**Kick-off: companion robot for the city's home-care service**

The home-care department of a large city is inviting tenders for a wheeled humanoid service robot. It will live with older people who are alone for much of the day. It brings a drink and medicine, makes video calls, and patrols the flat when a carer asks. It doesn't have to pick anything up.

We need to build 1,000 a year.

- **Size and mass:** at most 1 m high, 500 mm long and 400 mm wide, and under 15 kg, so that one carer can bring it in.
- **Load:** 1 kg, including two cups, on a surface 450 to 550 mm above the floor, within reach of an armchair.
- **Driving:** 0.3 m/s, and turning on the spot. Floors are level, with door strips up to 10 mm high, bevelled 1 in 3. It must stop by itself before a stair, ahead and astern.
- **Calls:** the camera must centre a face 1.2 m away, seated (1.1 m high) or standing (1.6 m), and up to 45° to either side without the base moving. The picture must be at least 130 mm wide and face the seated person.
- **Handling:** people will lean on it and twist its head. Nothing may break and no finger may be trapped. A push of 10 N on the head, in any direction, must not topple it.
- **Power:** 5 hours on a charge at an average of 20 W. It returns by itself to the city's existing dock, which has two sprung contacts 64 mm apart and 40 mm above the floor, 19 V DC, and an infrared beacon between them.
- **Surroundings:** indoors, 5 to 35 °C, with dust and carpet fluff.

We are a small moulder of household appliances. Our toolroom can handle no more than two side slides in a mould, and four people do all the assembly by hand.

## Design

## What the flat asks of it

I budget 12 kg, or 118 N. The cases that size things:

- **Door strip:** at worst the drive tyres carry the whole 118 N and the tray's 10. On a 1 in 3 bevel that is 128/3 = 43 N, or 43 × 0.075/2 = 1.6 N m per 150 mm wheel.
- **Push on the head:** 10 N on the crown, at 871 mm, gives 8.7 N m at the floor.
- **Faces:** from a camera at about 850 mm, a standing face lies atan(750/1200) = 32° up and a seated one 12°.

## A rider, because nothing has to grip

The load is carried, not grasped, so moving arms would add joints and no function. The figure stands on a low base like a scooter rider. Its fixed fists close on the handles of a tray, and its legs hide the frame.

| Choice | Taken | Alternative, and why it loses |
|---|---|---|
| Standing | two driven wheels, two front castors, one tail castor | two balancing wheels: it falls when switched off |
| Tail | sprung arm | fixed castor: with the front castors on a 10 mm strip, the drive wheels hang 4.5 mm in the air |
| Wheel motor | ahead of the axle and lower, with a gear pair | in line: the gearbox reaches 75 − 7 + 18.5 = 86.5 mm, and the deck is at 68 |
| Weight path | steel tubes inside the legs | load-bearing leg shells: every push works on a screwed plastic seam |
| Nodding | worm | spur gears: the head can sink without power |

## Keeping the tyres on the floor

The centre of mass should lie about 27 mm ahead of the axle. The tail castor bears 12 N, so the front pair bears (118 × 27 + 12 × 125)/154 = 30 N and the tyres keep about 76 N. The tail spring is deliberately light, because its load comes off the tyres.

The front castors touch the floor 154 mm ahead of the axle, for the sake of hands on the tray. With a loaded tray, its front edge holds (118 × 127 − 10 × 46)/125 = 116 N before the robot tips. With the castors 15 mm further back it would hold about 90, less than the 100 N of a leaning hand. The tyres lift sooner, as the tail spring pushes up 279 mm behind the castors: from (118 × 127 − 10 × 46 − 12 × 279)/125 = 89 N the robot stands on its castors alone, about 2 mm higher at the tyres, and can roll.

The tail arm swings 8.3° up over 76 mm, which is 11 mm of travel. The strip needs 10. A rubber buffer ends the stroke.

## A wheel drive under a 68 mm deck

A 23-tooth steel pinion drives a 69-tooth acetal gear, module 1.25, on the wheel hub. The gearmotor gives 0.65 N m at 150 rpm. At the wheel that is 0.65 × 3 × 0.87 = 1.7 N m, against 1.6 needed. At 12 V the speed is 50 rpm × 0.471 m = 0.39 m/s, and the controller holds it to 0.3. At the battery's nominal 11.1 V it is 0.36, and 0.36 × 9.9/11.1 = 0.32 when the three cells are nearly empty, at 3.3 V each. A gearmotor of 120 rpm with the same torque would draw less current, but reach only about 0.29 m/s at 11.1 V.

The hub runs on two 608 bearings on a fixed 8 mm axle, so the gearbox carries no weight. With 59 N at the tyre, 23 mm out from the bracket, the axle sees 1,357/50 = 27 MPa. A current limit caps the wheel at 2.5 N m.

## A neck that a hand may twist

| Axis | Range | Available | Needed | Slips at |
|---|---|---|---|---|
| Pan, 3:1 gears | ±60° | 0.25 × 3 × 0.8 = 0.6 N m | under 0.1 N m to start a 1 kg head and yoke | 1.2 N m |
| Tilt, 40:1 worm | 20° up, 15° down | 0.055 × 40 × 0.29 = 0.64 N m | 0.5 kg × 30 mm = 0.15 N m | 1.0 N m |

The pan pinion rides on a tolerance ring, and a disc spring clamps the worm wheel on its hub. Both slip before teeth break. The worm's lead angle is 3.8°, so the head stays where it is without power.

Both axes cross at the centre of the head's ball, so the collar can close round it with a 2 mm gap. The ball needs a slot for the yoke. When the head looks up, a throat guard 0.8 mm inside the face shuts that slot, and the slot's front edge is a ramp that lifts a finger off.

The camera is set 20° up in the crown, so nodding aims it from 5° to 40°. The screen leans back 20.5°, which points it at a seated face 1.2 m away.

## Seeing the stair in time

Drop sensors look outward at 50° from 32 mm up. The front ones stand inboard, clear of the castors' swing. Straight ahead, they see the floor 97 mm before the castors touch it. At a slant of about 50° that shrinks to 97 − 30 × 1.18 = 62 mm; beyond it, the side sensors see the edge sooner. On the normal ramp the robot stops in 300²/(2 × 500) + 6 = 96 mm, and a lost floor skips the ramp, which leaves about 60. Astern, at 0.15 m/s, it stops in 26 mm of the 52 seen.

## Steel carries, plastic covers

At 1,000 a year, moulds suit the visible shells, and laser-cut sheet avoids press tools for the frame. The limbs split lengthwise, so each half leaves its mould without a slide. Holes that point across the pull, for the base's rangers and the arms' tongues, are drilled in jigs.

| Pieces | Material | Process, and what it asks |
|---|---|---|
| Deck, pan, limbs, torso, tray, head | ABS | moulded; 2.5 to 3 mm walls, mostly 1.5° draft |
| Crown, eyes, front strip, belly lens | PC | moulded; the crown passes infrared |
| Wheel hubs, neck support | PA6-GF30 | moulded; bearing seats bored |
| Tyres | TPU | moulded over the hubs |
| Wheel, pan and potentiometer gears | acetal | moulded |
| Worm wheel | acetal | turned and hobbed |
| Chassis, brackets, torso plates | steel DC01 | laser cut, mostly bent, zinc plated |
| Head bracket, tail arm | steel S355 | laser cut, bent, zinc plated |
| Uprights, post socket | steel S235 | welded, then plated |
| Post with tray plate | stainless 304 | welded |
| Axles, drive pinions | steel C45 | turned; pinions hobbed |
| Neck yoke | steel DC01 | laser cut, welded, zinc plated |
| Pan sleeve, head hubs, clutch hub | aluminium 6061-T6 | turned |
| Tilt pin, pan pinion's hub | stainless 303 | turned |
| Worm, pan pinion | brass | turned; pinion hobbed |

Two 20 mm square tubes carry the upper body. A 10 N push on the head bends them by 10 × 804/1274 = 6 MPa. The tray stands on a 22 mm tube. A hand leaning 100 N on its rear edge gives 10,900/387 = 28 MPa in the tube. The plate between tube and tray is the weaker piece, as half of that moment twists each side of it. At 2 mm it would see 5,450/53 = 102 MPa, and 304 yields in shear at about 120 MPa. So the plate is 3 mm thick: 5,450/120 = 45 MPa.

Motors, bearings, castors, battery, display, computer, camera and sensors are bought.

## Leads, assembly and service

Power climbs one upright and the data bus the other, and the tray's ranger lead runs down the post. Four leads pass through the 14 mm bore of the pan sleeve. Those of the head board and camera are tied on both sides of the tilt axis, so a nod bends them and doesn't pull.

The chassis comes first, then deck, wheel drives and legs. The upper body is built on the bench with its back open, and the head is clipped into its bearings from below. Tray, arms, electronics and back follow. The bottom pan carries the base's boards and is plugged while it hangs open. The battery comes out through its own hatch with four screws.

## Check against the brief

The model that follows still lacks a stop button, which is due before its release.

| Target | Verdict |
|---|---|
| 1 m × 500 × 400 mm | met: 871 high, 434 long over the fists, 332 wide |
| Under 15 kg | met on the mass budget: 12 kg |
| 1 kg and two cups at 450 to 550 mm | met: tray floor at 497, rim at 506, with two cup hollows about 50 mm wide; the post is sized for 100 N, and the tray reaches out past the base to the armchair |
| 0.3 m/s, turning on the spot | met: 0.32 m/s is left with a nearly empty battery, and the controller holds 0.3; wheels driven opposite ways turn it |
| 10 mm door strips | to be tested: travel suffices, torque only narrowly (1.7 N m against 1.6, with 2.5 at the current limit), and the tyres need a grip of 0.33 |
| Stops before stairs | to be tested, also at a slant: astern the distances above leave room; ahead, 97 mm are hardly more than the normal ramp's 96, and a slant leaves 62, so all hangs on the stop without the ramp |
| Faces and 45° to the side | met: 5° to 40° up, 60° each way |
| Picture 130 mm wide | met: the 7.0 inch panel shows 178 × 1024/1187 = 153 mm, in a 155 mm opening |
| Leaning, head twisted, fingers safe | missed for a leaning hand: the tray's front edge holds 116 N before the robot tips, against a hand's 100, but from about 89 N the drive tyres lift and it can roll. The rest is to be tested: the tray's plate is still its weakest piece, and the slip torques depend on how ring and nut are set, so assembly must gauge them |
| 10 N on the head | to be tested: I estimate toppling at about 11 N on the crown, diagonally backward; if the weighed robot falls short, the tail castor must go further back |
| 5 h at 20 W | met with a new battery: 111 Wh/20 W = 5.5 h. Once it has aged below 90% of its capacity, it gives less than 5 h, so it needs a larger pack, or a replacement interval that the city has yet to agree |
| Existing dock | contacts and supply met: studs 64 apart at 40 mm, 19 V input; finding it with the two beacon receivers is to be tested |
| Dust, 5 to 35 °C | to be tested |
| Two side slides at most | I count two for the deck's hub rings and one for the pan's rear panel; the toolroom has yet to confirm this |
| 1,000 a year by four people | not shown: the hours per robot have to be worked out |

Weak spots, all open until the change is made:

- The light tail spring lets the robot rock back on to its buffer from about 5.6 N on the head. On a ramp steeper than about 4° it would rock when it starts uphill. The tail arm needs a stiffer spring, weighed against the tyres' load.
- More than 116 N on the tray's front edge would still tip it forward. From about 89 N the drive tyres leave the floor, and the robot can roll away under the hand. The front castors must go about 10 mm forward: (118 × 137 − 10 × 36 − 12 × 289)/115 = 107 N.
- A stair met at a slant of about 50° is seen only 62 mm ahead, and the robot needs about 60 to stop. The front sensors must look further out, also to make up for the castors' 10 mm.
- Only bearing shields and the wheel arches keep fluff out. The drive gears need a cover.
- The charger chip runs hot by estimate, and may slow the charge in a 35 °C room. Its board needs more copper or a heat sink.
- The stop button is a need missed: by hand, only the rear switch stops the robot. The button must go where both a seated and a standing person reach it; it must first brake the wheels by shorting their motors, and only then cut the motors' supply, or the robot would coast. Its place in the shells, its lead down to the motion board and the circuit that brakes before it cuts have to be worked out.

design.py (build123d, millimetres) builds the pieces and their assembly, and ends with product, the parts list, where each made piece names the folder of its shop programs. Part 1 of 5:

FILE: design.py
"""Wangzai home companion robot: a moulded rider on a two-wheeled scooter base, with a pan and tilt head.

x points forward, y to the robot's left, z up. Millimetres and degrees.
"""
import functools
import math
from bisect import bisect
from itertools import accumulate

from build123d import *


# ---- Mouldings
WALL = 2.5
BASE_WALL, CAP_WALL = 3, 2
LIMB_WALL = 2.8
RELIEF, RAISED, DISC_EDGE = 1.3, 0.8, 3.5  # depth of the styling grooves, height of the shin's lip, edge of the joints' discs
DRAFT, SHUT_OFF = 1.5, 3
RIB, RIB_DRAFT = 1.5, 0.5
GATE_RELIEF, HEEL_POCKET, RIM_POCKET = 0.8, 8, 11  # pockets that clear a neighbour's gate vestige: depth, and length in a leg's heel and in the pan's rim
GATE_POCKET, BLIND_POCKET = 8, (4, 7)  # the other pockets: a square through a seam's wall; length and width in the deck, under a toe or the boot
PALM_GATE, TRAY_GATE, JAW_GATE = -7, 20, -72  # where the gates lie: x from the handle's middle, y in the tray's rear edge, and the angle round the head
CAP_GATE_FLAT = -52.6  # x of the flat on the crown's rear edge, which sinks its gate
CORNER, RIB_ROOT = 1.5, 0.8  # radii of the inside corners between walls, and at the roots of ribs

# ---- Base: its origin lies on the floor, under the pan axis
BASE_BOTTOM, SEAM_Z, DECK_Z = 20, 52, 68
FRONT_CORNER, REAR_CORNER = (217, 152, 55), (-160, 162, 45)  # x, y, radius
BASE_PLAN = [(232, 0, 600), FRONT_CORNER, (125, 161, 200), REAR_CORNER]
DECK_EDGE, PAN_EDGE = 9, 8
ARCH_X, ARCH_Z, ARCH_R, ARCH_IN, ARCH_OUT, ARCH_EDGE = 10, 66, 104, 113, 166, 16
HUB_RINGS = [(78, 71), (58, 53)]  # the grooves on each arch's outer face
RIDGE_X, RIDGE_HALF, RIDGE_Z = (-62, 170), 24, 93
FLARE = [(60, 145, 213, 63, 2.4), (78, 151, 210, 48, 2.3), (92, 155, 210, 36, 2.2), (108, 160, 211, 27, 2.1)]  # z, rear, front, half width, fullness
BOOT_Z, BOOT_H, BOOT_R = 102, 30, (22, 14)
STRIP_END, STRIP_H, STRIP_PLAY = 128, 6, 0.25
STRIP_LIP, STRIP_PAD = 1.5, (223.5, 4)  # the lip's rise; x and diameter of the pad behind it that takes the sprue
POST_D, POST_WALL, POST_LEAN = 22, 1.2, 7
POST_X, POST_Z = 189, 132  # a point on the post's axis

# ---- Legs: their origin lies on the floor, under the upright
SPINE_X, LEG_Y = -25, 67
FOOT_X, FOOT_HALF, FOOT_H = (-46, 104), 35, 10
LEG_ROWS = [(60, -35, 32, 27, 3), (100, -39, 39, 30, 3), (170, -44, 58, 36, 3), (225, -38, 66, 36, 3), (265, -36, 71, 37, 3), (330, -35, 80, 39, 3), (400, -39, 87, 39, 3), (490, -45, 88, 38, 3)]  # z, back, front, half width, fullness
KNEE_DISC, KNEE_BAND = (0, 260, 31, 41), (246, 278)  # the disc: x, z, radius, and its face's height over the seam
SHIN_LINE, SHIN_LIP = ((-55, 240), (75, 122)), (28, 6)  # the lip under the knee: where it begins, and its height

# ---- Torso: its origin lies on the floor, under the parting of its two shells
TORSO_X = -10
HIP_Z, HIP_RISE, TORSO_TOP, TOP_DRAFT = 446, (17, 1.5), 724, 0.8  # the hip's edge rises to the front and the back by these angles
TRUNK_ROWS = [(435, 108, 78, 66, 4.2), (470, 105, 77, 68, 4.2), (520, 98, 70, 73, 4.2), (580, 97, 70, 85, 4.2), (660, 98, 64, 99, 4.2), (700, 96, 56, 106, 4), (730, 86, 48, 107, 3.6)]  # z, half width, front, back, fullness
CHEST_PLAN = [(0, 490, 50), (94, 572, 18), (94, 722, 20)]  # y, z, corner radius
CHEST_BACK, CHEST_EDGE = 12, 8
SCREEN_X, SCREEN_Z, SCREEN_TILT = 96, 659, 20.5
SCREEN_W, SCREEN_H = 155, 88
CHEST_CREASE, BELLY_LEAN = 596, 5
BELLY_Z, BELLY_SIZE = 550, (30, 24)
SHIELD_PLAN, SHIELD_RISE, SHIELD_EDGE = [(51, 503, 20), (51, 591, 44)], 3, 4  # the raised shield round the belly's lens: y, z, corner radius
SHOULDER_Y, SHOULDER_Z, SHOULDER_SIZE, SHOULDER_DEPTH = 116, 672, (44, 55), (73, 42)
SLEEVE_Z, SLEEVE_RISE, SLEEVE_ROLL = 648, (19, 1.5), 12
COLLAR_ROWS = [(0, -106, 79, 82), (50, -105, 78, 81), (80, -104, 76, 80), (94, -102, 73, 77), (100, -98, 69, 73)]  # per cent of the height, back, front, half width
COLLAR_H, COLLAR_TILT, NECK_GAP = 19, 12, 2

# ---- Arms: their origin lies on the floor, under the pan axis, in the arm's own middle plane
ARM_Y, ARM_TOP, ARM_DROP = 127, (0, 665), 37
ARM_ROWS = [(-45, -34, 44, 28, 2.6), (50, -37, 42, 27, 2.6), (100, -37, 35, 26, 2.7), (150, -33, 27, 25, 2.8), (200, -26, 24, 23, 2.6), (243, -20, 21, 20, 2.4), (256, -16, 19, 17, 2.3), (276, -9, 19, 15, 2.2)]  # along, under, over, half width, fullness
ELBOW_BAND, WRIST_BAND, ARM_LINES, ARM_LINE_W = (122, 150), (254, 260), [(49, 2), (185, -40), (240, -40)], 3  # each line: along, and how far down it reaches
ELBOW_AT, ELBOW_SIZE = (138, -4), (22, 28)  # the disc: along and over; its radius, and its face's height over the seam
FIST_AT, FIST_SIZE = (293, 11), (32, 26, 26)
THUMB_AT, THUMB_SIZE = (265, 2), (11, 10, 25)  # on the inner side

# ---- Tray: its origin lies over the foot of its funnel, at the parting of its two shells
TRAY_X, TRAY_Z = 224, 485
TRAY_TOP = [(0, -102, 45, 97), (9, -101.5, 44, 96.5), (16, -100, 41, 95), (20, -98, 36, 93), (21, -96, 31, 91)]  # z, rear, front, half width
TRAY_UNDER = [(0, -102, 45, 97, 4.5), (8, -98, 44, 94, 4.4), (16, -85, 41, 85, 3.8), (26, -54, 37, 62, 3), (36, -32, 30, 39, 2.4), (48, -21, 22, 23, 2.1), (60, -17, 18, 18, 2), (73, -16, 14, 15, 2)]  # depth, rear, front, half width, fullness
TRAY_WELL, TRAY_FLOOR = (-91, 24, 86), 12
CUPS, CUP_DEPTH = [(-56, -52, 26), (-66, 0, 18), (-56, 52, 26)], 8  # x, y, radius
GRIP_X, GRIP_SIZE, GRIP_END, GRIP_EDGE = 11, (18, 14), 159, 4

# ---- Head: its origin lies where the pan and tilt axes cross
HEAD_Z, HEAD_R = 790, 78
HEAD_CROWN = [(76, 20), (69, 40), (55, 59), (32, 75), (0, 81)]  # radius, height
EYE_Y, EYE_Z, EYE_SIZE = 30, 22, (13.5, 19)
NOSE_Z, NOSE_SIZE = -10, (11, 17, 9)
EAR_Y = 55.5
EAR_ARC = (-12, -1, 30, (36, 287), (9, 4))  # centre x and z, radius, angles and widths of its ends
FACE_LINES, FACE_LINE = [(40, 52), (-28, -56)], (1.2, 0.5)  # brow and jaw: their heights at the ears and in the middle; width and depth
CAMERA_AT, CAMERA_RISE, CAMERA_HOLE, CAMERA_LAMP = (47, 0, 64), 20, 7, (10, 3)  # in the crown, with a lamp to each side: y, diameter
CAP_PLAN = [(61, 0, 50), (52, 29, 4), (0, 51, 30), (-46, 36, 10), (-55, 0, 50)]

# ---- Fastening: 2.9 tapping screws in the mouldings; metric screws have a dry locking patch, set screws and axle nuts thread lock
PILOT, BOSS_D, PILOT_DEPTH = 2.3, 6, 26
TUBE_D, TUBE_BORE, TUBE_FLOOR, TUBE_LIP = 9.6, 6.2, 2.5, 1.2
FLOATING_TUBE = (12.6, 9.2, 4.6)  # outside, bore and hole: an M3 screw with a collar floats 0.8 each way in it
CLEAR = {2.9: 3.2, 3: 3.4, 4: 4.5, 5: 5.5}
CLINCH_HOLE = {3: 4.2, 4: 5.4}
E_CLIPS = {4: (9, 0.7), 6: (12, 0.7)}  # DIN 6799, by their grooves: outside, thickness
STANDOFF_L, BOARD_T, BOARD_CORNER, BOARD_HOLE = 8, 1.6, 2, 3.2
LEAD_IN, PAD_CORNER = 0.3, 4

# ---- Chassis
PLATE_T = 2
CHASSIS_Z, CHASSIS_X, CHASSIS_NOSE, CHASSIS_HALF, CHASSIS_SKIRT = 60, (-147, 187), (204, 30), 120.5, 28
CHASSIS_TABS = [(-98, -22), (74, 114)]
BRACKET_T, BRACKET_SCREWS_X, BRACKET_SCREWS_Z = 3, (-88, 88, 104), 44  # the screws lie clear of the wheel
DECK_SCREWS = [(-44, 0), (50, 0), (162, 41), (162, -41)]
PAN_SCREWS = [(x, s * y) for x, y in ((200, 42), (132, 142), (-104, 140)) for s in (1, -1)]
FOOT_SCREWS_X = (50, 90)
CASTOR_AT, CASTOR_D, CASTOR_W, CASTOR_TRAIL, CASTOR_PITCH = (157, 88), 40, 16, 13, 34
SOCKET_D, SOCKET_BORE, SOCKET_L, SOCKET_PLATE, SOCKET_PITCH = 25, 22.25, 56, (46, 58, 3), (30, 44)
POST_FLOAT = 2  # the socket slides so far each way, until the handles lie in the fists
POST_END_Z, POST_BOLT_AT = 36, 10
BATTERY, BATTERY_X, BATTERY_Z = (114, 134, 20), -33, 31.5
HATCH_SCREWS, HATCH_SPACER_L = [(BATTERY_X + sx * 50, sy * 77) for sx in (1, -1) for sy in (1, -1)], 35
BATTERY_PAD, BATTERY_PAD_X = (24, 60, 12), 32
MOTION_BOARD, MOTION_X = (106, 72), 90  # its rear edge faces the battery's hatch
CHARGER_BOARD, CHARGER_AT = (56, 36), (-118, 95)  # it lies across the robot, beside the switch
LINE_BOARD, LINE_X, SENSOR_Z = (22, 92), 155, 32
LINE_PITCH, LINE_HOLES = 15, 41
DROP_SENSORS = [(x, s * y, s * heading) for x, y, heading in ((196, 58, 0), (97, 135, 90), (-122, 133, 180)) for s in (1, -1)]  # x, y and heading of their screws
DROP_BOARD, DROP_EYE, DROP_SLANT, DROP_WINDOW = (18, 12), 7, 50, (13, 12)  # each looks out at the floor, beyond the base's edge and the wheels' track
DROP_GUIDE, DROP_PLAY = (-5, 7), 0.15  # a rib along each side of its board keeps its aim within 1.5 degrees
SONAR_Z, SONAR_PITCH, SONAR_HOLE, SONAR_CAN, SONAR_BOARD = 41, 26, 13, (10, 12), (48, 20)  # each can has a rubber sleeve that fills its hole
SONARS = [(228.5, 0, 0), (205, 138, 44), (205, -138, -44), (-159.5, 98, 180), (-159.5, -98, 180)]  # x, y and heading of the cans' fronts; the last two, which look straight astern
CONTACT_Y, BEACON_Y, JACK_Y, SWITCH_Y, REAR_PANEL_Z = 32, 14, -55, 55, 40
BEACON_D, PANEL_HOLE = 8, 8.2
CABLE_CLAMP, CABLE_CLAMPS = (12, 32, 6), [(x, s * y) for x, y in ((-30, 101), (72, 76)) for s in (1, -1)]
ROCKER_CUTOUT, SWITCH_NICHE = (19.2, 13), (25, 8)  # the niche's width and depth: the rocker lies 3 inside the rear wall

# ---- Tail castor: its sprung arm lets the drive wheels keep the floor over a sill
TAIL_X, TAIL_D, TAIL_W, TAIL_TRAIL, TAIL_H, TAIL_STEM = -125, 30, 12, 10, 42, 6
TAIL_ARM_Y, TAIL_HALF, TAIL_FLANGE = (-86, -30, 14), 14, 13  # the channel's two ends, and the tip of its tongue
TAIL_PIVOT, TAIL_PIN, TAIL_PIN_HOLE, TAIL_PLAY = (-76, 37), (5, 36), 5.1, 0.3
TAIL_BRACKET_L, TAIL_BRACKET_PITCH, TAIL_RELIEF = 26, 14, 16
TAIL_SPRING_Y, TAIL_SPRING = -42, dict(wire=1.5, outer=14, active_coils=3.5, free_length=19.5)  # 12 N on the castor at rest, and 1.5 N more for each millimetre
TAIL_GUIDE, TAIL_SLOT, TAIL_RANGE = (7.1, 22), (11.5, 7.6), (-3, 8.3)
TAIL_BUFFER, TAIL_BUFFER_Y = (10, 3), 11.5

# ---- Wheel drives
AXLE_X = -10
WHEEL_D, TYRE_T, TYRE_W, TYRE_Z = 150, 6, 16, 18
TOP_SPEED, REVERSE_SPEED, RAMP = 300, 150, 500  # mm/s and mm/s2
DRIVE_MODULE, DRIVE_TEETH, DRIVE_FACE = 1.25, (23, 69), 8
GEARBOX_DROP, PINION_HUB, PINION_BACKLASH, DRIVE_SHAFT_D = 32, (14, 6), 0.3, 6
GEARBOX_D, GEARBOX_OFFSET, GEARBOX_CIRCLE, GEARBOX_PILOT = 37, 7, 31, 12  # 37 mm gearmotor face
SPACER_L, SPACER_D = 5, 12
B608, B6804, B685 = (8, 22, 7, 12.5), (20, 32, 7, 23.8), (5, 11, 5, 6.9)  # bore, outside, width, inner ring
SEAT_PRESS, SEAT_STOCK, TILT_SEAT = 0.08, 0.3, 10.99  # the outer rings' interference in nylon; what the boring head takes; the reamed seat of the 685
HUB_D, HUB_SCREWS_R = 27, 24
AXLE_HEAD, AXLE_L, AXLE_THREAD = (14, 2), 40, 10

# ---- Uprights and torso frame
UPRIGHT, UPRIGHT_WALL, UPRIGHT_L = 20, 1.5, 400
END_PLATE, END_PITCH, CABLE_HOLE = (56, 30, 5), 40, 14
BUSH_FLANGE, BUSH_BORE, BUSH_BARB = (17, 1), 11.6, 0.4
LEG_SCREWS = [(-22, 100, 8), (24, 100, 8), (-22, 320, 14), (58, 320, 16), (-24, 424, 14), (68, 424, 14)]  # x, z, how far past the seam the halves meet
LEG_RIBS_Z = (125, 300, 400)
FRAME_X, HIP_HALF, REAR_FLANGE, FRONT_FLANGE = (-46, 50), 86, (76, 26), (74, 42)
CARRIER_T, CARRIER_HALF, CARRIER_SIDE, CARRIER_SCREWS_Y = 1.5, 50, 18, 34
NECK_Z, NECK_HALF, NECK_FLANGE, DRIVER_NOTCH = 696, 78, 22, (116, 10)
FRONT_BOSSES = [(s * y, z) for y, z in ((62, 506), (68, 710)) for s in (1, -1)]
BACK_SCREWS_Y, FLANGE_SCREW = 66, 16
COMPUTER, COMPUTER_HOLES, BODY_BOARD, BOARDS_Z = (72, 100), (62, 92), (84, 76), 562
CARRIER_WINDOW = (64, 44)  # over the computer's sockets
AIR_SENSOR, AIR_PITCH, AIR_X = (38, 48, 12), 58, 4
VENT_Y, VENT = (-12, 0, 12), (26, 5)

# ---- Torso fittings
DISPLAY, WINDOW_T, DISPLAY_PAD, DISPLAY_SQUEEZE = (165, 100, 5.7), 1, (140, 70, 6), 1.8  # 7.0 inch panel
HOLDER_T, HOLDER_HALF, HOLDER_REACH, HOLDER_FLANGE, HOLDER_SCREWS = 1, 56, 52, 12.5, (50, 7.5)
BAR_Z, BAR_X, DOME_HOLE, MIC_HOLE, MIC_Y, BAR_SCREWS_Y = 712, 65, 8, 3, 15, 26  # over the screen: the body sensor's dome between two microphones
MIC_BOOT = (6, 4)  # it seals each microphone to its duct
BELLY_BOARD, BELLY_BOARD_X, BELLY_SCREWS_Y = (84, 24), 101, 38
ARM_TONGUES, ARM_SPIGOT = [(58, 603), (76, 586)], (42, 636, 10)  # x, z
TONGUE, TONGUE_ROOT, TONGUE_HOLE, TONGUE_SCREW_Y = (2.6, 10), (3.2, 14), 11, 82
ARM_JOINS = [(20, -12, 10), (95, 0, 10), (215, 0, 7), (278, 20, 4)]  # along, over, past the seam
NECK_HOLE, COLLAR_SCREWS, SCOOP_CORNER = 100, (8, 70), 1
SEAM_GAP, SEAM_LIP, SEAM_REBATE, SEAM_PLAY = 0.5, 2, 2.6, 1.2  # the back's lip reaches so far into the front's rebate, and has so much play along its taper
SEAM_TAPER, SEAM_SCREWS = (1.1, 1.6), (28, 138, 700)  # the lip's outer face lies so far inside the skin at its root and beyond its tip; a screw in each shoulder
WOOFER, WOOFER_AT, WOOFER_PITCH = (75, 30), (-81.5, 655), 61
TWEETER, TWEETER_AT, TWEETER_PITCH = (40, 10), (-59, 62, 622), 49
TOUCH_PAD, LAND_SLOPE = (20, 14, 2.5), 50
TOUCH_FRONT, TOUCH_BACK = [(112, 62, 574)], [(-62, 34, 512), (-35, 120, 678)]
TOUCH_EAR, TOUCH_CROWN, TOUCH_NAPE = (18, 66, -18), (-24, 0, 70), (-70, 0, 18)

# ---- Tray
TRAY_PLATE, TRAY_PLATE_Z, TRAY_PLATE_X, TRAY_PLATE_SCREWS = (40, 80, 3), -9, 1, (12, 34)
TRAY_SONAR_X, TRAY_SCREWS = 44.5, [(14, 72), (14, -72)]
GRIP_SCREWS, GRIP_SUNK, GRIP_NOTCH, GRIP_PLAY = [(GRIP_X, ARM_Y), (GRIP_X, -ARM_Y)], 7, 5, 1  # each closes a handle, and its tip pins a fist

# ---- Neck
NECK_MODULE, PAN_TEETH, POT_TEETH, NECK_FACE = 0.8, (24, 72), 42, 6
SUPPORT_T, SUPPORT_D, SUPPORT_L, SUPPORT_PITCH = 2.5, 37, 30, (46, 52)
PAN_GEAR_Z, PAN_RANGE, PAN_STOP = 702, 60, 65
NECK_BACKLASH = 0.15
SLIP_HUB, SLIP_FLANGE, SLIP_RING = (10, 12), (12, 1), (8.5, 4)  # the pan pinion slips on a tolerance ring at 0.4 N m, which is 1.2 N m at the head
STOP_R, STOP_D, LIMIT_R = 20, 6, 20
LIMIT_TRIP, LIMIT_LEAD, MAGNET_FLOOR = 62, 10, 0.8  # a Hall switch trips so many degrees before the magnet is over it
LIMIT_WAYS, LIMIT_WAY_D = [(-22, 14), (-22, -14)], (6, 9)  # their wires leave under the gear, through support and plate
SLEEVE_BORE, SLEEVE_NECK, SLEEVE_SEAT, SLEEVE_FLATS, SLEEVE_FLANGE, SLEEVE_CIRCLE = 14, 24, 23, 20.4, (36, 4), 28
CIRCLIP = (19, 23.5, 1.2)  # DIN 471, 20 mm: groove, outside, thickness
SMALL_MOTOR_D, SMALL_MOTOR_PITCH, SMALL_MOTOR_PILOT, SMALL_SHAFT_D = 25, 17, 7, 4  # 25 mm gearmotor face
YOKE_Z, YOKE_HALF, YOKE_BASE, YOKE_BACK, YOKE_SCREW_ANGLES = -66, 22, (-9, 18), (-38, 24), (0, 100, -100)
GUARD_GAP, GUARD_HALF, GUARD_TOP, GUARD_FOOT, GUARD_SCREWS, GUARD_BOSS = 0.8, 19, -39, 19, (25, 6), 10  # the throat guard runs so near the inside of the face
TIE, TIE_HOLE, TIE_PITCH, TIED_D = (2.5, 1), 3, 7, 2  # a cable tie through two holes holds two leads of this diameter
CHEEK_TIE, ROOF_TIE = (11, -34), (10, 17)  # x and z on the yoke's left cheek; x and y under the head bracket's roof
TILT_RANGE, TILT_OVERRUN = (-20, 15), 3
WORM_D, WORM_L, WORM_HUB, WORM_TEETH, WORM_BACKLASH = 12, 16, (9.6, 8.5), 40, 0.05
WORM_NECK, WORM_END, WORM_BORE_L = 9.8, 24, 18
BRIDGE_Z, WORM_BRIDGE_Z, WORM_BRIDGE_T, BRIDGE_HALF, BRIDGE_TAB = -20, 17, 3, 14.5, 12
WORM_SEAT, WORM_BEARING_FLANGE, KEEPER_Y = 22, (25, 1.5), 14.2  # F608: two screws' heads hold its flange down
PIN_D, PIN_FLAT, FLAT_ANGLE = 5, 4.5, 202  # across the flat; it faces where a key reaches the set screws
HEAD_HUB, HEAD_HUB_L, HEAD_HUB_FLANGE, HEAD_HUB_CIRCLE, HEAD_HUB_SCREW, SHIM = 11, 22, (24, 4), 17, 14, (7, 1)
CLUTCH_D, CLUTCH_FLANGE, CLUTCH_BOSS, CLUTCH_END, CLUTCH_THREAD = 10, (20, 2), (14, 6), 16, 12  # M10 x 1
CLUTCH_WASHER, CLUTCH_SPRING, SPRING_FITTED = (10.5, 20, 2), (10.2, 20, 0.8), 1.15  # DIN 2093 B 20: 1.35 free, 400 N as fitted
TILT_POT, TILT_POT_PITCH = (18, 6), 24
HEAD_T, HEAD_WEB_X, HEAD_WEB_Z, HEAD_HALF, HEAD_CHEEK, HEAD_ROOF = 2, 36, (-24, 16, 56), 48, -16, (26, -14)
FACE_BOSSES = [(s * y, z) for y, z in ((36, -14), (12, 39)) for s in (1, -1)]
FACE_SUNK = 15
HEAD_JOINS = [(s * y, z, x) for y, z, x in ((40, -50, 20), (47, 36, 30)) for s in (1, -1)]
CAP_SCREWS_X, EAR_PEG, EAR_PEG_TIP = (20, -6), (22, 6, 4), HEAD_HALF - 3
HEAD_BOARD, HEAD_BOARD_Z, HEAD_BOARD_PITCH, HEAD_STANDOFF_L = (84, 30), 20, 76, 6
HEAD_WINDOWS = [(0, 29, 34, 10), (31, 31, 13, 10), (-31, 31, 13, 10)]  # y, z, width, height: the board's sockets face the open back through them
CAMERA_BOARD, CAMERA_DEPTH = (30, 8), 10  # the lens is as high as the board lies deep, so its view clears the rim of its hole
CAMERA_PAD, CAMERA_PAD_CORNER, CAMERA_SQUEEZE = (22, 6, 3), 1.5, 1
CLAMP_T, CLAMP_Z, CLAMP_HALF, CLAMP_SCREWS = 1, 66, 14, (21, 10)
NECK_SLOT, CHIN_RAMP = (38, -43, 16), (15, 20, 0.9)  # front, back, half width; the slope, half angle and land of its front edge


# ======================================================================== Forms


def tan(angle):
    return math.tan(math.radians(angle))


def polar(radius, angle):
    return radius * math.cos(math.radians(angle)), radius * math.sin(math.radians(angle))


def across(y=0.0, way=1):
    """The side view at y: sketches are drawn as (x, way * -z), and the normal points along way * y."""
    return Plane((0, y, 0), x_dir=(1, 0, 0), z_dir=(0, way, 0))


def facing(x=0.0, way=1):
    """The front view at x: sketches are drawn as (way * y, z), and the normal points along way * x."""
    return Plane((x, 0, 0), x_dir=(0, way, 0), z_dir=(way, 0, 0))


def block(x, y, z):
    """A box between the limits given for each axis."""
    return Solid.make_box(abs(x[1] - x[0]), abs(y[1] - y[0]), abs(z[1] - z[0]), Plane((min(x), min(y), min(z))))


def rounded_polygon(corners, inset=0.0):
    """A face through corners (u, v, radius), drawn in by inset."""
    points = [Vector(*c[:2]) for c in corners]
    turn = math.copysign(1, sum(a.X * b.Y - a.Y * b.X for a, b in zip(points, points[1:] + points[:1])))
    ends = []
    for k, (p, corner) in enumerate(zip(points, corners)):
        a, b = (p - points[k - 1]).normalized(), (points[(k + 1) % len(points)] - p).normalized()
        na, nb = (Vector(-d.Y, d.X) * turn for d in (a, b))
        p, bend = p + (na + nb) * (inset / (1 + na.dot(nb))), math.atan2(a.cross(b).Z, a.dot(b))
        radius = max(corner[2] - inset * math.copysign(1, bend * turn), 0) if len(corner) > 2 and corner[2] else 0
        run = radius * math.tan(abs(bend) / 2)
        ends.append((p - a * run, p + b * run, a, radius))
    edges = []
    for (first, last, way, radius), following in zip(ends, ends[1:] + ends[:1]):
        if radius:
            edges.append(Edge.make_tangent_arc(first, way, last))
        if (following[0] - last).length > 1e-6:
            edges.append(Edge.make_line(last, following[0]))
    face = Face(Wire(edges))
    return face if face.normal_at().Z > 0 else -face


def both_sides(half, axis=1):
    """The corners of a symmetric outline from those of one half; axis is the coordinate that is mirrored."""
    return list(half) + [tuple(-v if k == axis else v for k, v in enumerate(c)) for c in half[::-1] if c[axis]]


def drafted(corners, plane, height, draft=DRAFT, inset=0.0):
    """A prism on the plane whose sides lean in by the draft."""
    return Solid.make_loft([(plane.offset(h) * rounded_polygon(corners, inset + abs(h) * tan(draft))).outer_wire() for h in (0, height)], ruled=True)


def slab(profile, y0, y1):
    """A side outline of corners (x, z, radius), drawn out across the robot."""
    return Solid.extrude(Plane.XZ.offset(-y0) * rounded_polygon(profile), (0, y1 - y0, 0))


def turned(profile, plane=Plane.XY):
    """A solid of revolution about the plane's normal, from corners (radius, height, corner radius)."""
    return Solid.revolve(Plane.XZ * rounded_polygon(profile), 360, Axis.Z).moved(plane.location)


def oval_points(start, end, a, b, n, count):
    """Points at even steps along a superellipse with the half axes a and b; n is 2 for an ellipse, 6 for nearly square."""
    power = lambda v: math.copysign(abs(v) ** (2 / n), v) if abs(v) > 1e-9 else 0
    fine = [Vector(a * power(u), b * power(v)) for u, v in (polar(1, start + (end - start) * k / 720) for k in range(721))]
    run = [0, *accumulate((q - p).length for p, q in zip(fine, fine[1:]))]
    spots = [(min(bisect(run, s := run[-1] * k / count) - 1, 719), s) for k in range(count + 1)]
    return [fine[i] + (fine[i + 1] - fine[i]) * ((s - run[i]) / (run[i + 1] - run[i])) for i, s in spots]


def oval(u0, u1, half, n=2.0):
    """A closed superellipse from u0 to u1, half as wide to each side."""
    points = [p + Vector((u0 + u1) / 2, 0) for p in oval_points(180, 540, (u1 - u0) / 2, half, n, 32)[:-1]]
    return Wire([Edge.make_spline(points, periodic=True, parameters=list(range(33)))])


def evenly(rows, count):
    """Rows at even steps, on curves that pass through the given ones and never overshoot them."""
    steps = [math.hypot(b[0] - a[0], max(abs(v - u) for u, v in zip(a[1:], b[1:]))) for a, b in zip(rows, rows[1:])]
    rates = [[(v - u) / h for u, v in zip(a, b)] for a, b, h in zip(rows, rows[1:], steps)]
    slopes = [rates[0], *([2 * p * q / (p + q) if p * q > 0 else 0 for p, q in zip(a, b)] for a, b in zip(rates, rates[1:])), rates[-1]]
    out = []
    for i in range(count):
        s, k = i * sum(steps) / (count - 1), 0
        while k < len(steps) - 1 and s > steps[k]:
            s, k = s - steps[k], k + 1
        t, h = s / steps[k], steps[k]
        out.append([(1 + 2 * t) * (1 - t) ** 2 * a + t * (1 - t) ** 2 * h * p + t * t * (3 - 2 * t) * b + t * t * (t - 1) * h * q for a, b, p, q in zip(rows[k], rows[k + 1], slopes[k], slopes[k + 1])])
    return out


def limb(rows, plane, inset=0.0, side=1, count=18):
    """Half a limb along the plane's x, through rows (along, from, to, height, fullness). It stands on the plane toward side, and reaches a little under it."""
    under, wires = 1 + max(inset, 0) / 2, []
    for along, v0, v1, high, n in evenly(rows, count):
        half, high = (v1 - v0) / 2 - inset, high - inset + under
        lean = tan(DRAFT) * high / half
        points = [Vector(along, (v0 + v1) / 2 + p.X * (1 - lean * p.Y / high), side * (p.Y - under)) for p in oval_points(0, 180, half, high, n, 14)]
        step = (points[1] - points[0]).length
        ways = [Vector(0, -tan(DRAFT), side * up) * step for up in (1, -1)]
        wires.append(plane * Wire([Edge.make_spline(points, ways, parameters=list(range(15)), scale=False), Edge.make_line(points[-1], points[0])]))
    return Solid.make_loft(wires)


def pod(plane, a, b, depth, inset=0.0, n=2.5, m=2.5):
    """A dome on the plane, with the half axes a and b; n is the fullness of its outline and m that of its crown."""
    a, b, depth, under = a - inset, b - inset, depth - inset, 1 + max(inset, 0) / 2
    rise = oval_points(0, 86, min(a, b), depth + under, m, 12)
    shares = [p.X / min(a, b) * (1 - tan(DRAFT) * p.Y / min(a, b)) for p in rise]
    return Solid.make_loft([plane.offset(p.Y - under) * oval(-a * f, a * f, b * f, n) for p, f in zip(rise, shares)])


def stack(rows, plane, inset, count):
    """A body through level rows (height, rear, front, half width, fullness), open toward the plane."""
    rows, wires = evenly(rows, count), []
    for k, (h, u0, u1, half, n) in enumerate(rows):
        a, b = rows[max(k - 1, 0)], rows[min(k + 1, count - 1)]
        leans = [(b[1] - a[1]) / (b[0] - a[0]), (a[2] - b[2]) / (b[0] - a[0]), (a[3] - b[3]) / (b[0] - a[0])]
        mean = math.atan(sum(leans) / 3)
        drop = inset * math.sin(mean)
        rear, front, side = (inset * math.hypot(1, lean) - drop * lean for lean in leans)
        wires.append(plane.offset(h - drop - (inset / 2 if k == 0 else 0)) * oval(u0 + rear, u1 - front, half - side, n))
    return Solid.make_loft(wires)


def one(shape):
    """The largest solid of a boolean's result."""
    return max((s for part in (shape if isinstance(shape, list) else [shape]) for s in part.solids()), key=lambda s: s.volume)


def union(first, *others):
    for other in others:
        first = one(first.fuse(other))
    return first


def common(first, second):
    return one(first.intersect(second))


def less(first, *others):
    for other in others:
        first = one(first.cut(other))
    return first


def rounded(body, edges, radius):
    return one(body.fillet(radius, edges)) if radius else body


def blended(first, *others, radius=CORNER):
    """The bodies joined, with a fillet where they meet."""
    body = union(first, *others)
    return rounded(body, new_edges(first, *others, combined=body), radius) if radius else body


def scooped(first, *others, radius=CORNER):
    """The first body less the others, with the rims of the cuts rounded."""
    body = less(first, *others)
    return rounded(body, new_edges(first, *others, combined=body), radius) if radius else body


# ======================================================================== Features

X, Y, Z = Vector(1, 0, 0), Vector(0, 1, 0), Vector(0, 0, 1)
SIDES = (1, -1)


def at(point, way=Z, x_dir=None):
    """A place whose z axis points along way."""
    return Plane(origin=Vector(point), x_dir=x_dir, z_dir=Vector(way)).location


def beyond(plane, reach=1000):
    """All that lies in front of the plane."""
    return Solid.make_box(2 * reach, 2 * reach, reach, plane.shift_origin(plane.from_local_coords((-reach, -reach))))


def rod(point, way, d, length, draft=0.0):
    """A cylinder from the point along way; with a draft it grows toward its far end."""
    plane = Plane(origin=Vector(point), z_dir=Vector(way))
    return Solid.make_cone(d / 2, d / 2 + length * tan(draft), length, plane) if draft else Solid.make_cylinder(d / 2, length, plane)


def bores(points, way, d, reach=8):
    """Holes through a wall at each point."""
    return [rod(Vector(p) - Vector(way) * reach, way, d, 2 * reach) for p in points]


def corners_of(length, width, radius=0, centre=(0, 0)):
    return [(centre[0] + sx * length / 2, centre[1] + sy * width / 2, radius) for sx, sy in ((1, 1), (-1, 1), (-1, -1), (1, -1))]


def pattern(length, width, centre=(0, 0)):
    return [c[:2] for c in corners_of(length, width, 0, centre)]


def prism(corners, plane, z0, z1, inset=0.0):
    return Solid.extrude(plane.offset(z0) * rounded_polygon(corners, inset), plane.z_dir * (z1 - z0))


def wall_distance(room, point, way):
    """How far the wall of a room lies from the point."""
    return max((hit - Vector(point)).dot(Vector(way)) for hit, _ in room.find_intersection_points(Axis(Vector(point), Vector(way))))


def boss(room, tip, way, sunk=0):
    """A boss for a tapping screw, from its tip to the wall; and its cored hole, which in a tall boss begins with a clear length."""
    length = wall_distance(room, tip, way)
    pilot = rod(Vector(tip) + Vector(way) * sunk, way, PILOT, min(length + 0.3 - sunk, PILOT_DEPTH), -RIB_DRAFT)
    return rod(tip, way, BOSS_D, length + 14, RIB_DRAFT), union(pilot, rod(tip, way, CLEAR[3], sunk, -RIB_DRAFT)) if sunk else pilot


def screw_tube(room, seat, way, lip=TUBE_LIP, sizes=(TUBE_D, TUBE_BORE, CLEAR[2.9])):
    """The tube that sinks a screw's head down to the seat, with a lip that takes the other half's boss; and its hollows."""
    seat, way, length, (outside, bore, hole) = Vector(seat), Vector(way), wall_distance(room, seat, way) + 20, sizes
    hollows = [rod(seat + way * TUBE_FLOOR, way, bore, length, RIB_DRAFT), rod(seat - way, way, hole, TUBE_FLOOR + 2)]
    return rod(seat - way * lip, way, outside, length, RIB_DRAFT), hollows + ([rod(seat, -way, BOSS_D + 0.4, lip + 1)] if lip else [])


def rib(start, end, way, depth=60, thickness=RIB):
    """A rib whose free edge runs from start to end; it thickens along way, toward the wall."""
    start, end = Vector(start), Vector(end)
    plane = Plane(origin=(start + end) / 2, x_dir=end - start, z_dir=Vector(way))
    return drafted(corners_of((end - start).length, thickness), plane, depth, -RIB_DRAFT)


def ring_rib(tip, way, bore, depth=40):
    """A round rib from its tip toward the wall."""
    lean = depth * tan(RIB_DRAFT)
    return turned([(bore / 2, 0), (bore / 2 + RIB, 0), (bore / 2 + RIB + lean, depth), (bore / 2 - lean, depth)], Plane(origin=Vector(tip), z_dir=Vector(way)))


def land_plane(room, point, way, along=Y):
    """The flat to which a touch module is bonded: parallel to the wall ahead of the point, and so far inside that its corners clear the wall."""
    spot, normal = max(room.find_intersection_points(Axis(Vector(point), way)), key=lambda hit: hit[0].dot(way))
    normal *= math.copysign(1, normal.dot(way))
    plane = Plane(spot, x_dir=along - normal * along.dot(normal), z_dir=normal)
    return plane.offset(min(wall_distance(room, plane.from_local_coords(corner), normal) for corner in pattern(*TOUCH_PAD[:2])) - 0.3)


def land(plane):
    """It leaves no air between a touch module and the skin."""
    return drafted(corners_of(*TOUCH_PAD[:2], 1), plane, 4, -LAND_SLOPE)


def solids_of(shape):
    return [s for part in (shape if isinstance(shape, list) else [shape]) if part is not None for s in part.solids()]


def trimmed(features, room):
    """Bosses and ribs, cut off in the middle of the wall."""
    return solids_of(Compound(solids_of(features[0].fuse(*features[1:]) if features[1:] else features[0])).intersect(room))


def bend(start, end, leg, other, thickness):
    """The bend between two flats of a sheet. Their outer faces meet in the line from start to end, and run along leg and other. Its inner radius is one thickness."""
    start, leg, other = Vector(start), Vector(leg).normalized(), Vector(other).normalized()
    half = math.acos(leg.dot(other)) / 2
    middle = (leg + other).normalized()
    centre = start + middle * (2 * thickness / math.sin(half))
    spokes = [(start + way * setback(leg, other, thickness) - centre).normalized() for way in (leg, other)]
    arcs = [[centre + spoke * radius for spoke in (spokes[0], -middle, spokes[1])] for radius in (thickness, 2 * thickness)]
    outline = [*(Edge.make_three_point_arc(*arc) for arc in arcs), Edge.make_line(arcs[0][0], arcs[1][0]), Edge.make_line(arcs[0][2], arcs[1][2])]
    return Solid.extrude(Face(Wire(outline)), Vector(end) - start)


def setback(leg, other, thickness):
    return 2 * thickness / math.tan(math.acos(Vector(leg).normalized().dot(Vector(other).normalized())) / 2)


def flange(start, end, base, way, length, thickness, radius=3):
    """A bend and a plain flange that runs along way, on a flat that runs along base."""
    start, end, way = Vector(start), Vector(end), Vector(way).normalized()
    inward = (Vector(base) - way * way.dot(Vector(base))).normalized()
    root, half = setback(base, way, thickness), (end - start).length / 2
    outline = [(root, -half), (length, -half, radius), (length, half, radius), (root, half)]
    return [bend(start, end, base, way, thickness), prism(outline, Plane(origin=(start + end) / 2, x_dir=way, z_dir=inward), 0, thickness)]


def gear_outline(module, teeth, backlash):
    """Involute teeth of 20 degrees, the first on +x."""
    pitch = module * teeth / 2
    base, root, tip = polar(pitch, 20)[0], pitch - 1.25 * module, pitch + module
    involute = lambda r: math.degrees(math.tan(a := math.acos(min(base / r, 1))) - a)
    half = lambda r: 90 / teeth - math.degrees(backlash / 2 / pitch) + involute(pitch) - involute(r)
    start, edges = max(base, root), []
    for k in range(teeth):
        point = lambda r, side, turn=360 * k / teeth: Vector(*polar(r, turn + side * half(r)))
        for side in SIDES:
            edges.append(Edge.make_three_point_arc(point(start, side), point((start + tip) / 2, side), point(tip, side)))
            if root < base:
                edges.append(Edge.make_line(point(root, side), point(base, side)))
        edges += [Edge.make_line(point(tip, -1), point(tip, 1)), Edge.make_line(point(root, 1), point(root, -1, 360 * (k + 1) / teeth))]
    face = Face(Wire.combine(edges)[0])
    return face if face.normal_at().Z > 0 else -face


# ======================================================================== Places worked out from the sizes


def post_plane(z):
    """The plane square to the post where its axis passes the height z."""
    lean = polar(1, POST_LEAN)
    return Plane((POST_X + (z - POST_Z) * tan(POST_LEAN), 0, z), x_dir=(lean[0], 0, -lean[1]), z_dir=(lean[1], 0, lean[0]))


def sonar_plane(x, y, heading, z=SONAR_Z):
    return Plane((x, y, z), x_dir=(*polar(1, heading + 90), 0), z_dir=(*polar(1, heading), 0))


CHASSIS_TOP = CHASSIS_Z + PLATE_T
PAN_FLOOR = BASE_BOTTOM + BASE_WALL
AXLE_Z = WHEEL_D / 2
DRIVE_CENTRES = DRIVE_MODULE * sum(DRIVE_TEETH) / 2
MESH_ANGLE = -math.degrees(math.asin(GEARBOX_DROP / (DRIVE_CENTRES + GEARBOX_OFFSET)))  # axle, pinion and the gearbox's middle lie in one line
(PINION_X, PINION_Z), (GEARBOX_X, GEARBOX_Z) = ((AXLE_X + u, AXLE_Z + v) for u, v in (polar(DRIVE_CENTRES + more, MESH_ANGLE) for more in (0, GEARBOX_OFFSET)))
GEARBOX_SCREWS = [(GEARBOX_X + u, GEARBOX_Z + v) for u, v in (polar(GEARBOX_CIRCLE / 2, MESH_ANGLE + a) for a in (30, 150, 270))]
BRACKET_OUT = CHASSIS_HALF + BRACKET_T
HUB_Y = BRACKET_OUT + SPACER_L
SOCKET_X = post_plane(CHASSIS_Z - SOCKET_PLATE[2] / 2).origin.X
SOCKET_SCREWS = pattern(*SOCKET_PITCH, (SOCKET_X, 0))
CASTOR_SCREWS = [p for s in SIDES for p in pattern(CASTOR_PITCH, CASTOR_PITCH, (CASTOR_AT[0], s * CASTOR_AT[1]))] + [(TAIL_X, TAIL_PIVOT[0] + s * TAIL_BRACKET_PITCH / 2) for s in SIDES]
TAIL_TOP, TAIL_BRACKET_HALF = TAIL_H + PLATE_T, TAIL_HALF + TAIL_PLAY + PLATE_T
UPRIGHT_SCREWS = [(SPINE_X + sx * END_PITCH / 2, sy * LEG_Y) for sy in SIDES for sx in SIDES]
MOTION_HOLES = pattern(MOTION_BOARD[0] - 8, MOTION_BOARD[1] - 8)
MOTION_SCREWS = [(MOTION_X + x, y) for x, y in MOTION_HOLES]
CHARGER_HOLES = pattern(CHARGER_BOARD[0] - 8, CHARGER_BOARD[1] - 8)
CHARGER_SCREWS = [(CHARGER_AT[0] + v, CHARGER_AT[1] - u) for u, v in CHARGER_HOLES]
FLOOR_SENSOR_SCREWS = [*(sensor[:2] for sensor in DROP_SENSORS), *((LINE_X, s * LINE_HOLES) for s in SIDES)]
BODY_HOLES = pattern(BODY_BOARD[0] - 8, BODY_BOARD[1] - 8)
REAR_PANEL = Plane((REAR_CORNER[0] + (SEAM_Z - REAR_PANEL_Z) * tan(DRAFT), 0, REAR_PANEL_Z), x_dir=(0, 1, 0), z_dir=(-polar(1, DRAFT)[0], 0, -polar(1, DRAFT)[1]))
HIP_PLATE_Z = CHASSIS_TOP + UPRIGHT_L + 2 * END_PLATE[2]
CARRIER_X = FRAME_X[0] - CARRIER_T
FLANGE_SCREWS_Z = (HIP_PLATE_Z + FLANGE_SCREW, NECK_Z - FLANGE_SCREW)
SCREEN = Plane((SCREEN_X, 0, SCREEN_Z), x_dir=(0, 1, 0), z_dir=(polar(1, SCREEN_TILT)[0], 0, polar(1, SCREEN_TILT)[1]))
CREASE_X = SCREEN_X + (SCREEN_Z - CHEST_CREASE) * tan(SCREEN_TILT)
BELLY = Plane((CREASE_X - (CHEST_CREASE - BELLY_Z) * tan(BELLY_LEAN), 0, BELLY_Z), x_dir=(0, 1, 0), z_dir=(polar(1, BELLY_LEAN)[0], 0, -polar(1, BELLY_LEAN)[1])).offset(SHIELD_RISE)
DISPLAY_BACK = WALL + WINDOW_T + DISPLAY[2]
HOLDER = SCREEN.offset(-DISPLAY_BACK - DISPLAY_PAD[2] + DISPLAY_SQUEEZE)  # the holder's front face
HOLDER_EDGES = [HOLDER.from_local_coords((0, HOLDER_REACH, -HOLDER_T)) + X * HOLDER_T, HOLDER.from_local_coords((0, -HOLDER_REACH, 0))]  # where its flanges' front faces begin
HOLDER_BOSSES = [edge + Vector(0, s * HOLDER_SCREWS[0], up * HOLDER_SCREWS[1]) for edge, up in zip(HOLDER_EDGES, SIDES) for s in SIDES]
PAN_MOTOR_Y = -NECK_MODULE * sum(PAN_TEETH) / 2
POT_Y = NECK_MODULE * (PAN_TEETH[1] + POT_TEETH) / 2
SUPPORT_TOP = NECK_Z + SUPPORT_T
SLEEVE_TOP, SLEEVE_FOOT = HEAD_Z + YOKE_Z, SUPPORT_TOP - SUPPORT_L - 4
WORM_X = -(WORM_D + NECK_MODULE * WORM_TEETH) / 2
WORM_LEAD = math.pi * NECK_MODULE
WORM_ANGLE = math.degrees(math.atan(NECK_MODULE / WORM_D))
WORM_BEARING_TOP = WORM_BRIDGE_Z + WORM_BRIDGE_T + WORM_BEARING_FLANGE[1]
YOKE_SCREWS = [polar(SLEEVE_CIRCLE / 2, angle) for angle in YOKE_SCREW_ANGLES]
HEAD_HUB_TURNS = (0, 120, 240)
HEAD_HUB_HOLES = [polar(HEAD_HUB_CIRCLE / 2, FLAT_ANGLE + turn) for turn in HEAD_HUB_TURNS]  # x, z; the first takes the ear's screw
CLUTCH_BACK = -NECK_FACE / 2 - CLUTCH_FLANGE[1]
CLUTCH_SCREW, CLUTCH_NOSE = CLUTCH_BACK - CLUTCH_BOSS[1] / 2, YOKE_HALF + 1 - B685[2]
FLAT_WAY = Vector(polar(1, FLAT_ANGLE)[0], 0, polar(1, FLAT_ANGLE)[1])
CAMERA_WAY = Vector(polar(1, CAMERA_RISE)[0], 0, polar(1, CAMERA_RISE)[1])
CAMERA_SEAT = Plane(Vector(CAMERA_AT) - CAMERA_WAY * CAMERA_DEPTH, x_dir=Y, z_dir=CAMERA_WAY)
CLAMP_FACE = CAMERA_SEAT.offset(CAMERA_SQUEEZE - BOARD_T - CAMERA_PAD[2])
GUARD_R, GUARD_Z = HEAD_R - WALL - GUARD_GAP, YOKE_Z + PLATE_T
TONGUE_HALF = TONGUE[0] / 2 + 0.06  # at its screw, with its draft


def chest_side(x):
    """The y of the breastplate's outer side face."""
    return CHEST_PLAN[1][0] - (x - CHEST_BACK) * tan(DRAFT)


# ======================================================================== Skins
# Each gives a cover's body drawn in by inset: 0 is the outside, a wall's thickness the room within.


def plan_body(z0, z1, edge, inset):
    """The base's outline from the seam at z0 to a face at z1 with a rounded edge."""
    way = math.copysign(1, z1 - z0)
    with BuildPart() as body:
        with BuildSketch(Plane.XY.offset(z0 - way * inset / 2)):
            add(rounded_polygon(both_sides(BASE_PLAN), inset))
        extrude(amount=z1 - z0 - way * inset / 2, taper=DRAFT)
        fillet(body.faces().sort_by(Axis.Z)[-1 if way > 0 else 0].edges(), edge - inset)
    return body.solid()


def arch(inset):
    """The left wheel arch."""
    radius, foot = ARCH_R - inset, SEAM_Z - 12
    (dx, dz), top = polar(radius, DRAFT), ARCH_Z + ARCH_R + 5
    spread = dx + (ARCH_Z + dz - foot) * tan(DRAFT)
    with BuildPart() as body:
        with BuildSketch(Plane.XZ.offset(-ARCH_OUT - 5)):
            with BuildLine():
                Polyline((ARCH_X - dx, ARCH_Z + dz), (ARCH_X - spread, foot), (ARCH_X + spread, foot), (ARCH_X + dx, ARCH_Z + dz))
                ThreePointArc((ARCH_X + dx, ARCH_Z + dz), (ARCH_X, ARCH_Z + radius), (ARCH_X - dx, ARCH_Z + dz))
            make_face()
        extrude(amount=ARCH_OUT - ARCH_IN + 10)
        with BuildSketch(facing(ARCH_X)):
            lean = lambda z: inset + (z - SEAM_Z) * tan(DRAFT)
            Polygon((ARCH_IN + lean(foot), foot), (ARCH_OUT - lean(foot), foot), (ARCH_OUT - lean(top), top), (ARCH_IN + lean(top), top), align=None)
        extrude(amount=2 * ARCH_R, both=True, mode=Mode.INTERSECT)
        fillet([e for e in body.edges() if e.bounding_box().size.Y < 10 and e.bounding_box().size.Z > 5], ARCH_EDGE - inset)
    return body.solid()


def ridge(inset):
    """The spine of the deck, between the feet."""
    x0, x1 = RIDGE_X
    with BuildPart() as body:
        with BuildSketch(Plane.XY.offset(DECK_Z - 8)):
            add(rounded_polygon(both_sides([(x1, RIDGE_HALF + 3, 12), (x0, RIDGE_HALF + 3, 18)]), inset))
        extrude(amount=RIDGE_Z - DECK_Z + 8 - inset, taper=12)
        fillet(body.faces().sort_by(Axis.Z)[-1].edges(), 4.5 - inset)
    return body.solid()


@functools.cache
def deck_skin(inset=0.0):
    flare = scooped(stack(FLARE, Plane.XY, inset, 6), beyond(post_plane(BOOT_Z).offset(-inset)), radius=CORNER if inset == BASE_WALL else 0)
    return blended(plan_body(SEAM_Z, DECK_Z, DECK_EDGE, inset), arch(inset), arch(inset).mirror(Plane.XZ), ridge(inset), flare, radius=CORNER + inset)


def switch_niche(inset):
    """A bay in the rear wall, open below, in which the rocker is safe from what the robot backs into."""
    (width, depth), wall, top = SWITCH_NICHE, REAR_CORNER[0], SEAM_Z + 2
    back, mouth = wall + depth - (top - SEAM_Z) * tan(DRAFT), width / 2 + (depth + 5) * tan(2 * SHUT_OFF)
    plan = [(x, SWITCH_Y + y, radius) for x, y, radius in both_sides([(back, width / 2, 1.5), (wall - 5, mouth, 0)])]
    ceiling = [(wall + run, SEAM_Z - WALL + inset - run * tan(DRAFT)) for run in (-20, 20)]
    return common(drafted(plan, Plane.XY.offset(top), BASE_BOTTOM - 1 - top, -DRAFT, -inset), slab([*ceiling, (wall + 20, 0), (wall - 20, 0)], 0, 2 * SWITCH_Y))

@functools.cache
def pan_skin(inset=0.0):
    body = plan_body(SEAM_Z, BASE_BOTTOM, PAN_EDGE, inset)
    reach = ARCH_R + (ARCH_Z - SEAM_Z) * tan(DRAFT)
    with BuildPart() as skirt:  # the arch runs on down the side
        with BuildSketch(Plane.XY.offset(SEAM_Z + inset / 2)):
            add(rounded_polygon([(ARCH_X + sx * reach, sy * ARCH_OUT, ARCH_EDGE) for sx, sy in ((1, 1), (-1, 1), (-1, -1), (1, -1))], inset))
        extrude(amount=BASE_BOTTOM + inset / 2 - SEAM_Z, taper=DRAFT)
        fillet(skirt.faces().sort_by(Axis.Z)[0].edges(), PAN_EDGE - inset)
    return less(union(body, skirt.solid()), switch_niche(inset))


LEG_PLANE = Plane((0, 0, 0), x_dir=(0, 0, 1), z_dir=(0, 1, 0))
ARM_PLANE = Plane((ARM_TOP[0], 0, ARM_TOP[1]), x_dir=(polar(1, ARM_DROP)[0], 0, -polar(1, ARM_DROP)[1]), z_dir=(0, -1, 0))


def vee(z, rises, reach=150):
    """Corners (x, z) of an edge that rises from z to the back and the front."""
    return [(-reach, z + reach * tan(rises[1])), (0, z), (reach, z + reach * tan(rises[0]))]


@functools.cache
def leg_skin(inset=0.0):
    """The half of a leg on +y."""
    return limb(LEG_ROWS, LEG_PLANE, inset)


@functools.cache
def leg_span(draft=0.6, inset=0.0):
    """What is left of a leg between the foot and the hip."""
    outline = [*((x + TORSO_X - SPINE_X, z - 0.4) for x, z in vee(HIP_Z, (HIP_RISE[0], 0))), (150, DECK_Z), (-150, DECK_Z)]
    return drafted([(x, -z) for x, z in outline], across(), 60, draft, inset)


@functools.cache
def arm_skin(inset=0.0):
    """The half of an arm on +y, with its fist."""
    fist = Plane(ARM_PLANE.from_local_coords(FIST_AT), x_dir=ARM_PLANE.x_dir, z_dir=(0, 1, 0))
    x, (a, b) = TRAY_X + GRIP_X, (v + GRIP_PLAY for v in GRIP_SIZE)
    palm = drafted([(x - a, 60 - TRAY_Z), (x - a, -TRAY_Z - b, b - 3), (x + a, -TRAY_Z - b, b - 3), (x + a, 60 - TRAY_Z)], across(-4), 40, -0.6, -inset)
    return less(union(limb(ARM_ROWS, ARM_PLANE, inset, -1), pod(fist, *FIST_SIZE, inset, 2.3, 2.6)), palm)


def beside_sleeve(lift, way):
    """All that lies over (1) or under (-1) the left shoulder's edge, in the arm's frame. The edge rises to the front and the outside."""
    edge = [Vector(x + TORSO_X, 0, z + lift) for x, z in vee(SLEEVE_Z, (SLEEVE_RISE[0], SLEEVE_RISE[1] * (way > 0)), 400)]
    outline, roll = [*edge, *(Vector(p.X, 0, SLEEVE_Z + way * 300) for p in (edge[-1], edge[0]))], Vector(0, 60, 60 * tan(SLEEVE_ROLL))
    return Solid.extrude(Face(Wire.make_polygon([p - roll for p in outline])), roll * 2)


def chest(inset):
    """The breastplate that carries the screen."""
    side = [(CHEST_BACK - 9, 470), (CREASE_X - (CHEST_CREASE - 470) * tan(BELLY_LEAN), 470), (CREASE_X, CHEST_CREASE, 50), (SCREEN_X - (750 - SCREEN_Z) * tan(SCREEN_TILT), 750), (CHEST_BACK - 9, 750)]
    with BuildPart() as plate:
        with BuildSketch(facing(CHEST_BACK)):
            add(rounded_polygon(both_sides(CHEST_PLAN, 0), inset))
        extrude(amount=120, taper=DRAFT)
        with BuildSketch(Plane.XZ):
            add(rounded_polygon(side, inset))
        extrude(amount=120, both=True, mode=Mode.INTERSECT)
        rim = [e for e in plate.edges() if e.bounding_box().min.X > CHEST_BACK + 20 and e.bounding_box().size.Y < 170]
        fronts = [f for f in plate.faces() if f.normal_at().X > 0.8]
        fillet([e for e in rim if sum(any(e.is_same(g) for g in f.edges()) for f in fronts) == 1], CHEST_EDGE - inset)
    return plate.solid()


def shield(inset):
    """The raised shield on the belly, which stands out under the breastplate."""
    with BuildPart() as body:
        add(drafted(both_sides(SHIELD_PLAN, 0), facing(CREASE_X + 10), CHEST_BACK - CREASE_X, -DRAFT, inset))
        split(bisect_by=BELLY.offset(-inset), keep=Keep.BOTTOM)
        fillet(body.faces().sort_by(Axis.X)[-1].edges(), SHIELD_EDGE - inset)
    return body.solid()


@functools.cache
def torso_skin(way, inset=0.0):
    """The front (1) or back (-1) half of the torso, with its shoulders. The outside has fillets where its bodies meet, and the room under its roof and over its floors."""
    k, (outer, inner) = 0 if way > 0 else 1, (CORNER if inset == depth else 0 for depth in (0, WALL))
    level_rims = lambda body: [e for f in body.faces().filter_by(GeomType.PLANE) if abs(f.normal_at().Z) > 0.8 for e in f.edges() if e.bounding_box().size.X > 4 * WALL]
    trunk = limb([(z, -half, half, depths[k], n - 0.9 * k) for z, half, *depths, n in TRUNK_ROWS], Plane((0, 0, 0), x_dir=(0, 0, 1), z_dir=(1, 0, 0)), inset, way, 12)
    span = lambda z, rises, top: slab([(-way * 9, z + inset - 9 * tan(rises[k])), (way * 150, z + inset + 150 * tan(rises[k])), (way * 150, top - inset - 150 * tan(TOP_DRAFT)), (-way * 9, top - inset + 9 * tan(TOP_DRAFT))], -200, 200)
    shoulder = pod(facing(0, way).shift_origin((0, SHOULDER_Y, SHOULDER_Z)), *SHOULDER_SIZE, SHOULDER_DEPTH[k], inset, 2.5, 2.5)
    shoulder = common(shoulder, Pos(-TORSO_X, ARM_Y) * beside_sleeve(inset, 1))
    body, shoulder = (rounded(part, level_rims(part), inner) for part in (common(trunk, span(HIP_Z, HIP_RISE, TORSO_TOP)), shoulder))
    if outer:
        body, shoulder = (common(part, beyond(facing(0, way))) for part in (body, shoulder))
    return blended(body, *([chest(inset), shield(inset)] if way > 0 else []), shoulder, shoulder.mirror(Plane.XZ), radius=outer)


def socket(gap):
    """The ball in which the head moves, in the torso's frame."""
    return Solid.make_sphere(HEAD_R + gap, Plane((-TORSO_X, 0, HEAD_Z), x_dir=(-1, 0, 0), z_dir=(0, 0, 1)))


@functools.cache
def collar_skin(inset=0.0):
    foot, wires = TORSO_TOP - 8 - inset / 2, []
    for share, x0, x1, half in evenly(COLLAR_ROWS, 8):
        lean = polar(1, COLLAR_TILT * share / 100)
        level = Plane((0, 0, foot + (TORSO_TOP + COLLAR_H - inset - foot) * share / 100), x_dir=(lean[0], 0, -lean[1]), z_dir=(lean[1], 0, lean[0]))
        wires.append(level * oval(x0 + inset, x1 - inset, half - inset, 2.5))
    return less(Solid.make_loft(wires), socket(NECK_GAP + inset))


@functools.cache
def head_skin(inset=0.0):
    radius = HEAD_R - inset
    crown = [(r * (1 - inset / math.hypot(r, h)), h * (1 - inset / math.hypot(r, h))) for r, h in HEAD_CROWN]
    with BuildPart() as body:
        with BuildSketch(Plane.YZ):
            with BuildLine():
                CenterArc((0, 0), radius, -90, 90)
                Spline((radius, 0), *crown, tangents=((0, 1), (-1, 0)))
                Line(crown[-1], (0, -radius))
            make_face()
        revolve(axis=Axis.Z)
    return body.solid()


def grips(way, inset):
    """The upper (1) or lower (-1) half of the two handles."""
    (a, b), inner = GRIP_SIZE, TRAY_TOP[0][3] - 25
    bar = limb([(inner, -a, a, b, 2.3), (GRIP_END + 3, -a, a, b, 2.3)], Plane((GRIP_X, 0, 0), x_dir=(0, 1, 0), z_dir=(0, 0, 1)), inset, way, 2)
    end = [(0, -9 * way), (GRIP_END - inset + 9 * tan(6), -9 * way), (GRIP_END - inset - 20 * tan(6), 20 * way), (0, 20 * way)]
    bar = common(bar, Solid.extrude(facing(-30) * rounded_polygon(end), (80, 0, 0)))
    bar = one(bar.fillet(GRIP_EDGE - inset, [bar.faces().sort_by(Axis.Y)[-1].edges().sort_by(SortBy.LENGTH)[-1]]))
    return bar, bar.mirror(Plane.XZ)


@functools.cache
def tray_top_skin(inset=0.0):
    rows = evenly(TRAY_TOP, 8)
    top = rows[-1][0]
    body = Solid.make_loft([Plane.XY.offset(-1 - inset / 2 + (top + 1 - inset / 2) * z / top) * oval(x0 + inset, x1 - inset, half - inset, 4.5) for z, x0, x1, half in rows])
    x0, x1, half = TRAY_WELL
    well = Solid.make_loft([Plane.XY.offset(z) * oval(x0 + lean - inset, x1 - lean + inset, half - lean + inset, 4.5) for z, lean in ((TRAY_FLOOR - inset, 4), (top + 2, -1))], ruled=True)
    cups = [turned([(0, -CUP_DEPTH - inset), (r - 3 + inset, -CUP_DEPTH - inset, 2 + inset), (r + inset, 2), (0, 2)], Plane((x, y, TRAY_FLOOR))) for x, y, r in CUPS]
    well = rounded(well, well.faces().sort_by(Axis.Z)[0].edges(), CORNER + inset)
    return scooped(blended(body, *grips(1, inset), radius=0 if inset else CORNER), well, *cups, radius=CORNER if inset == WALL else 0)
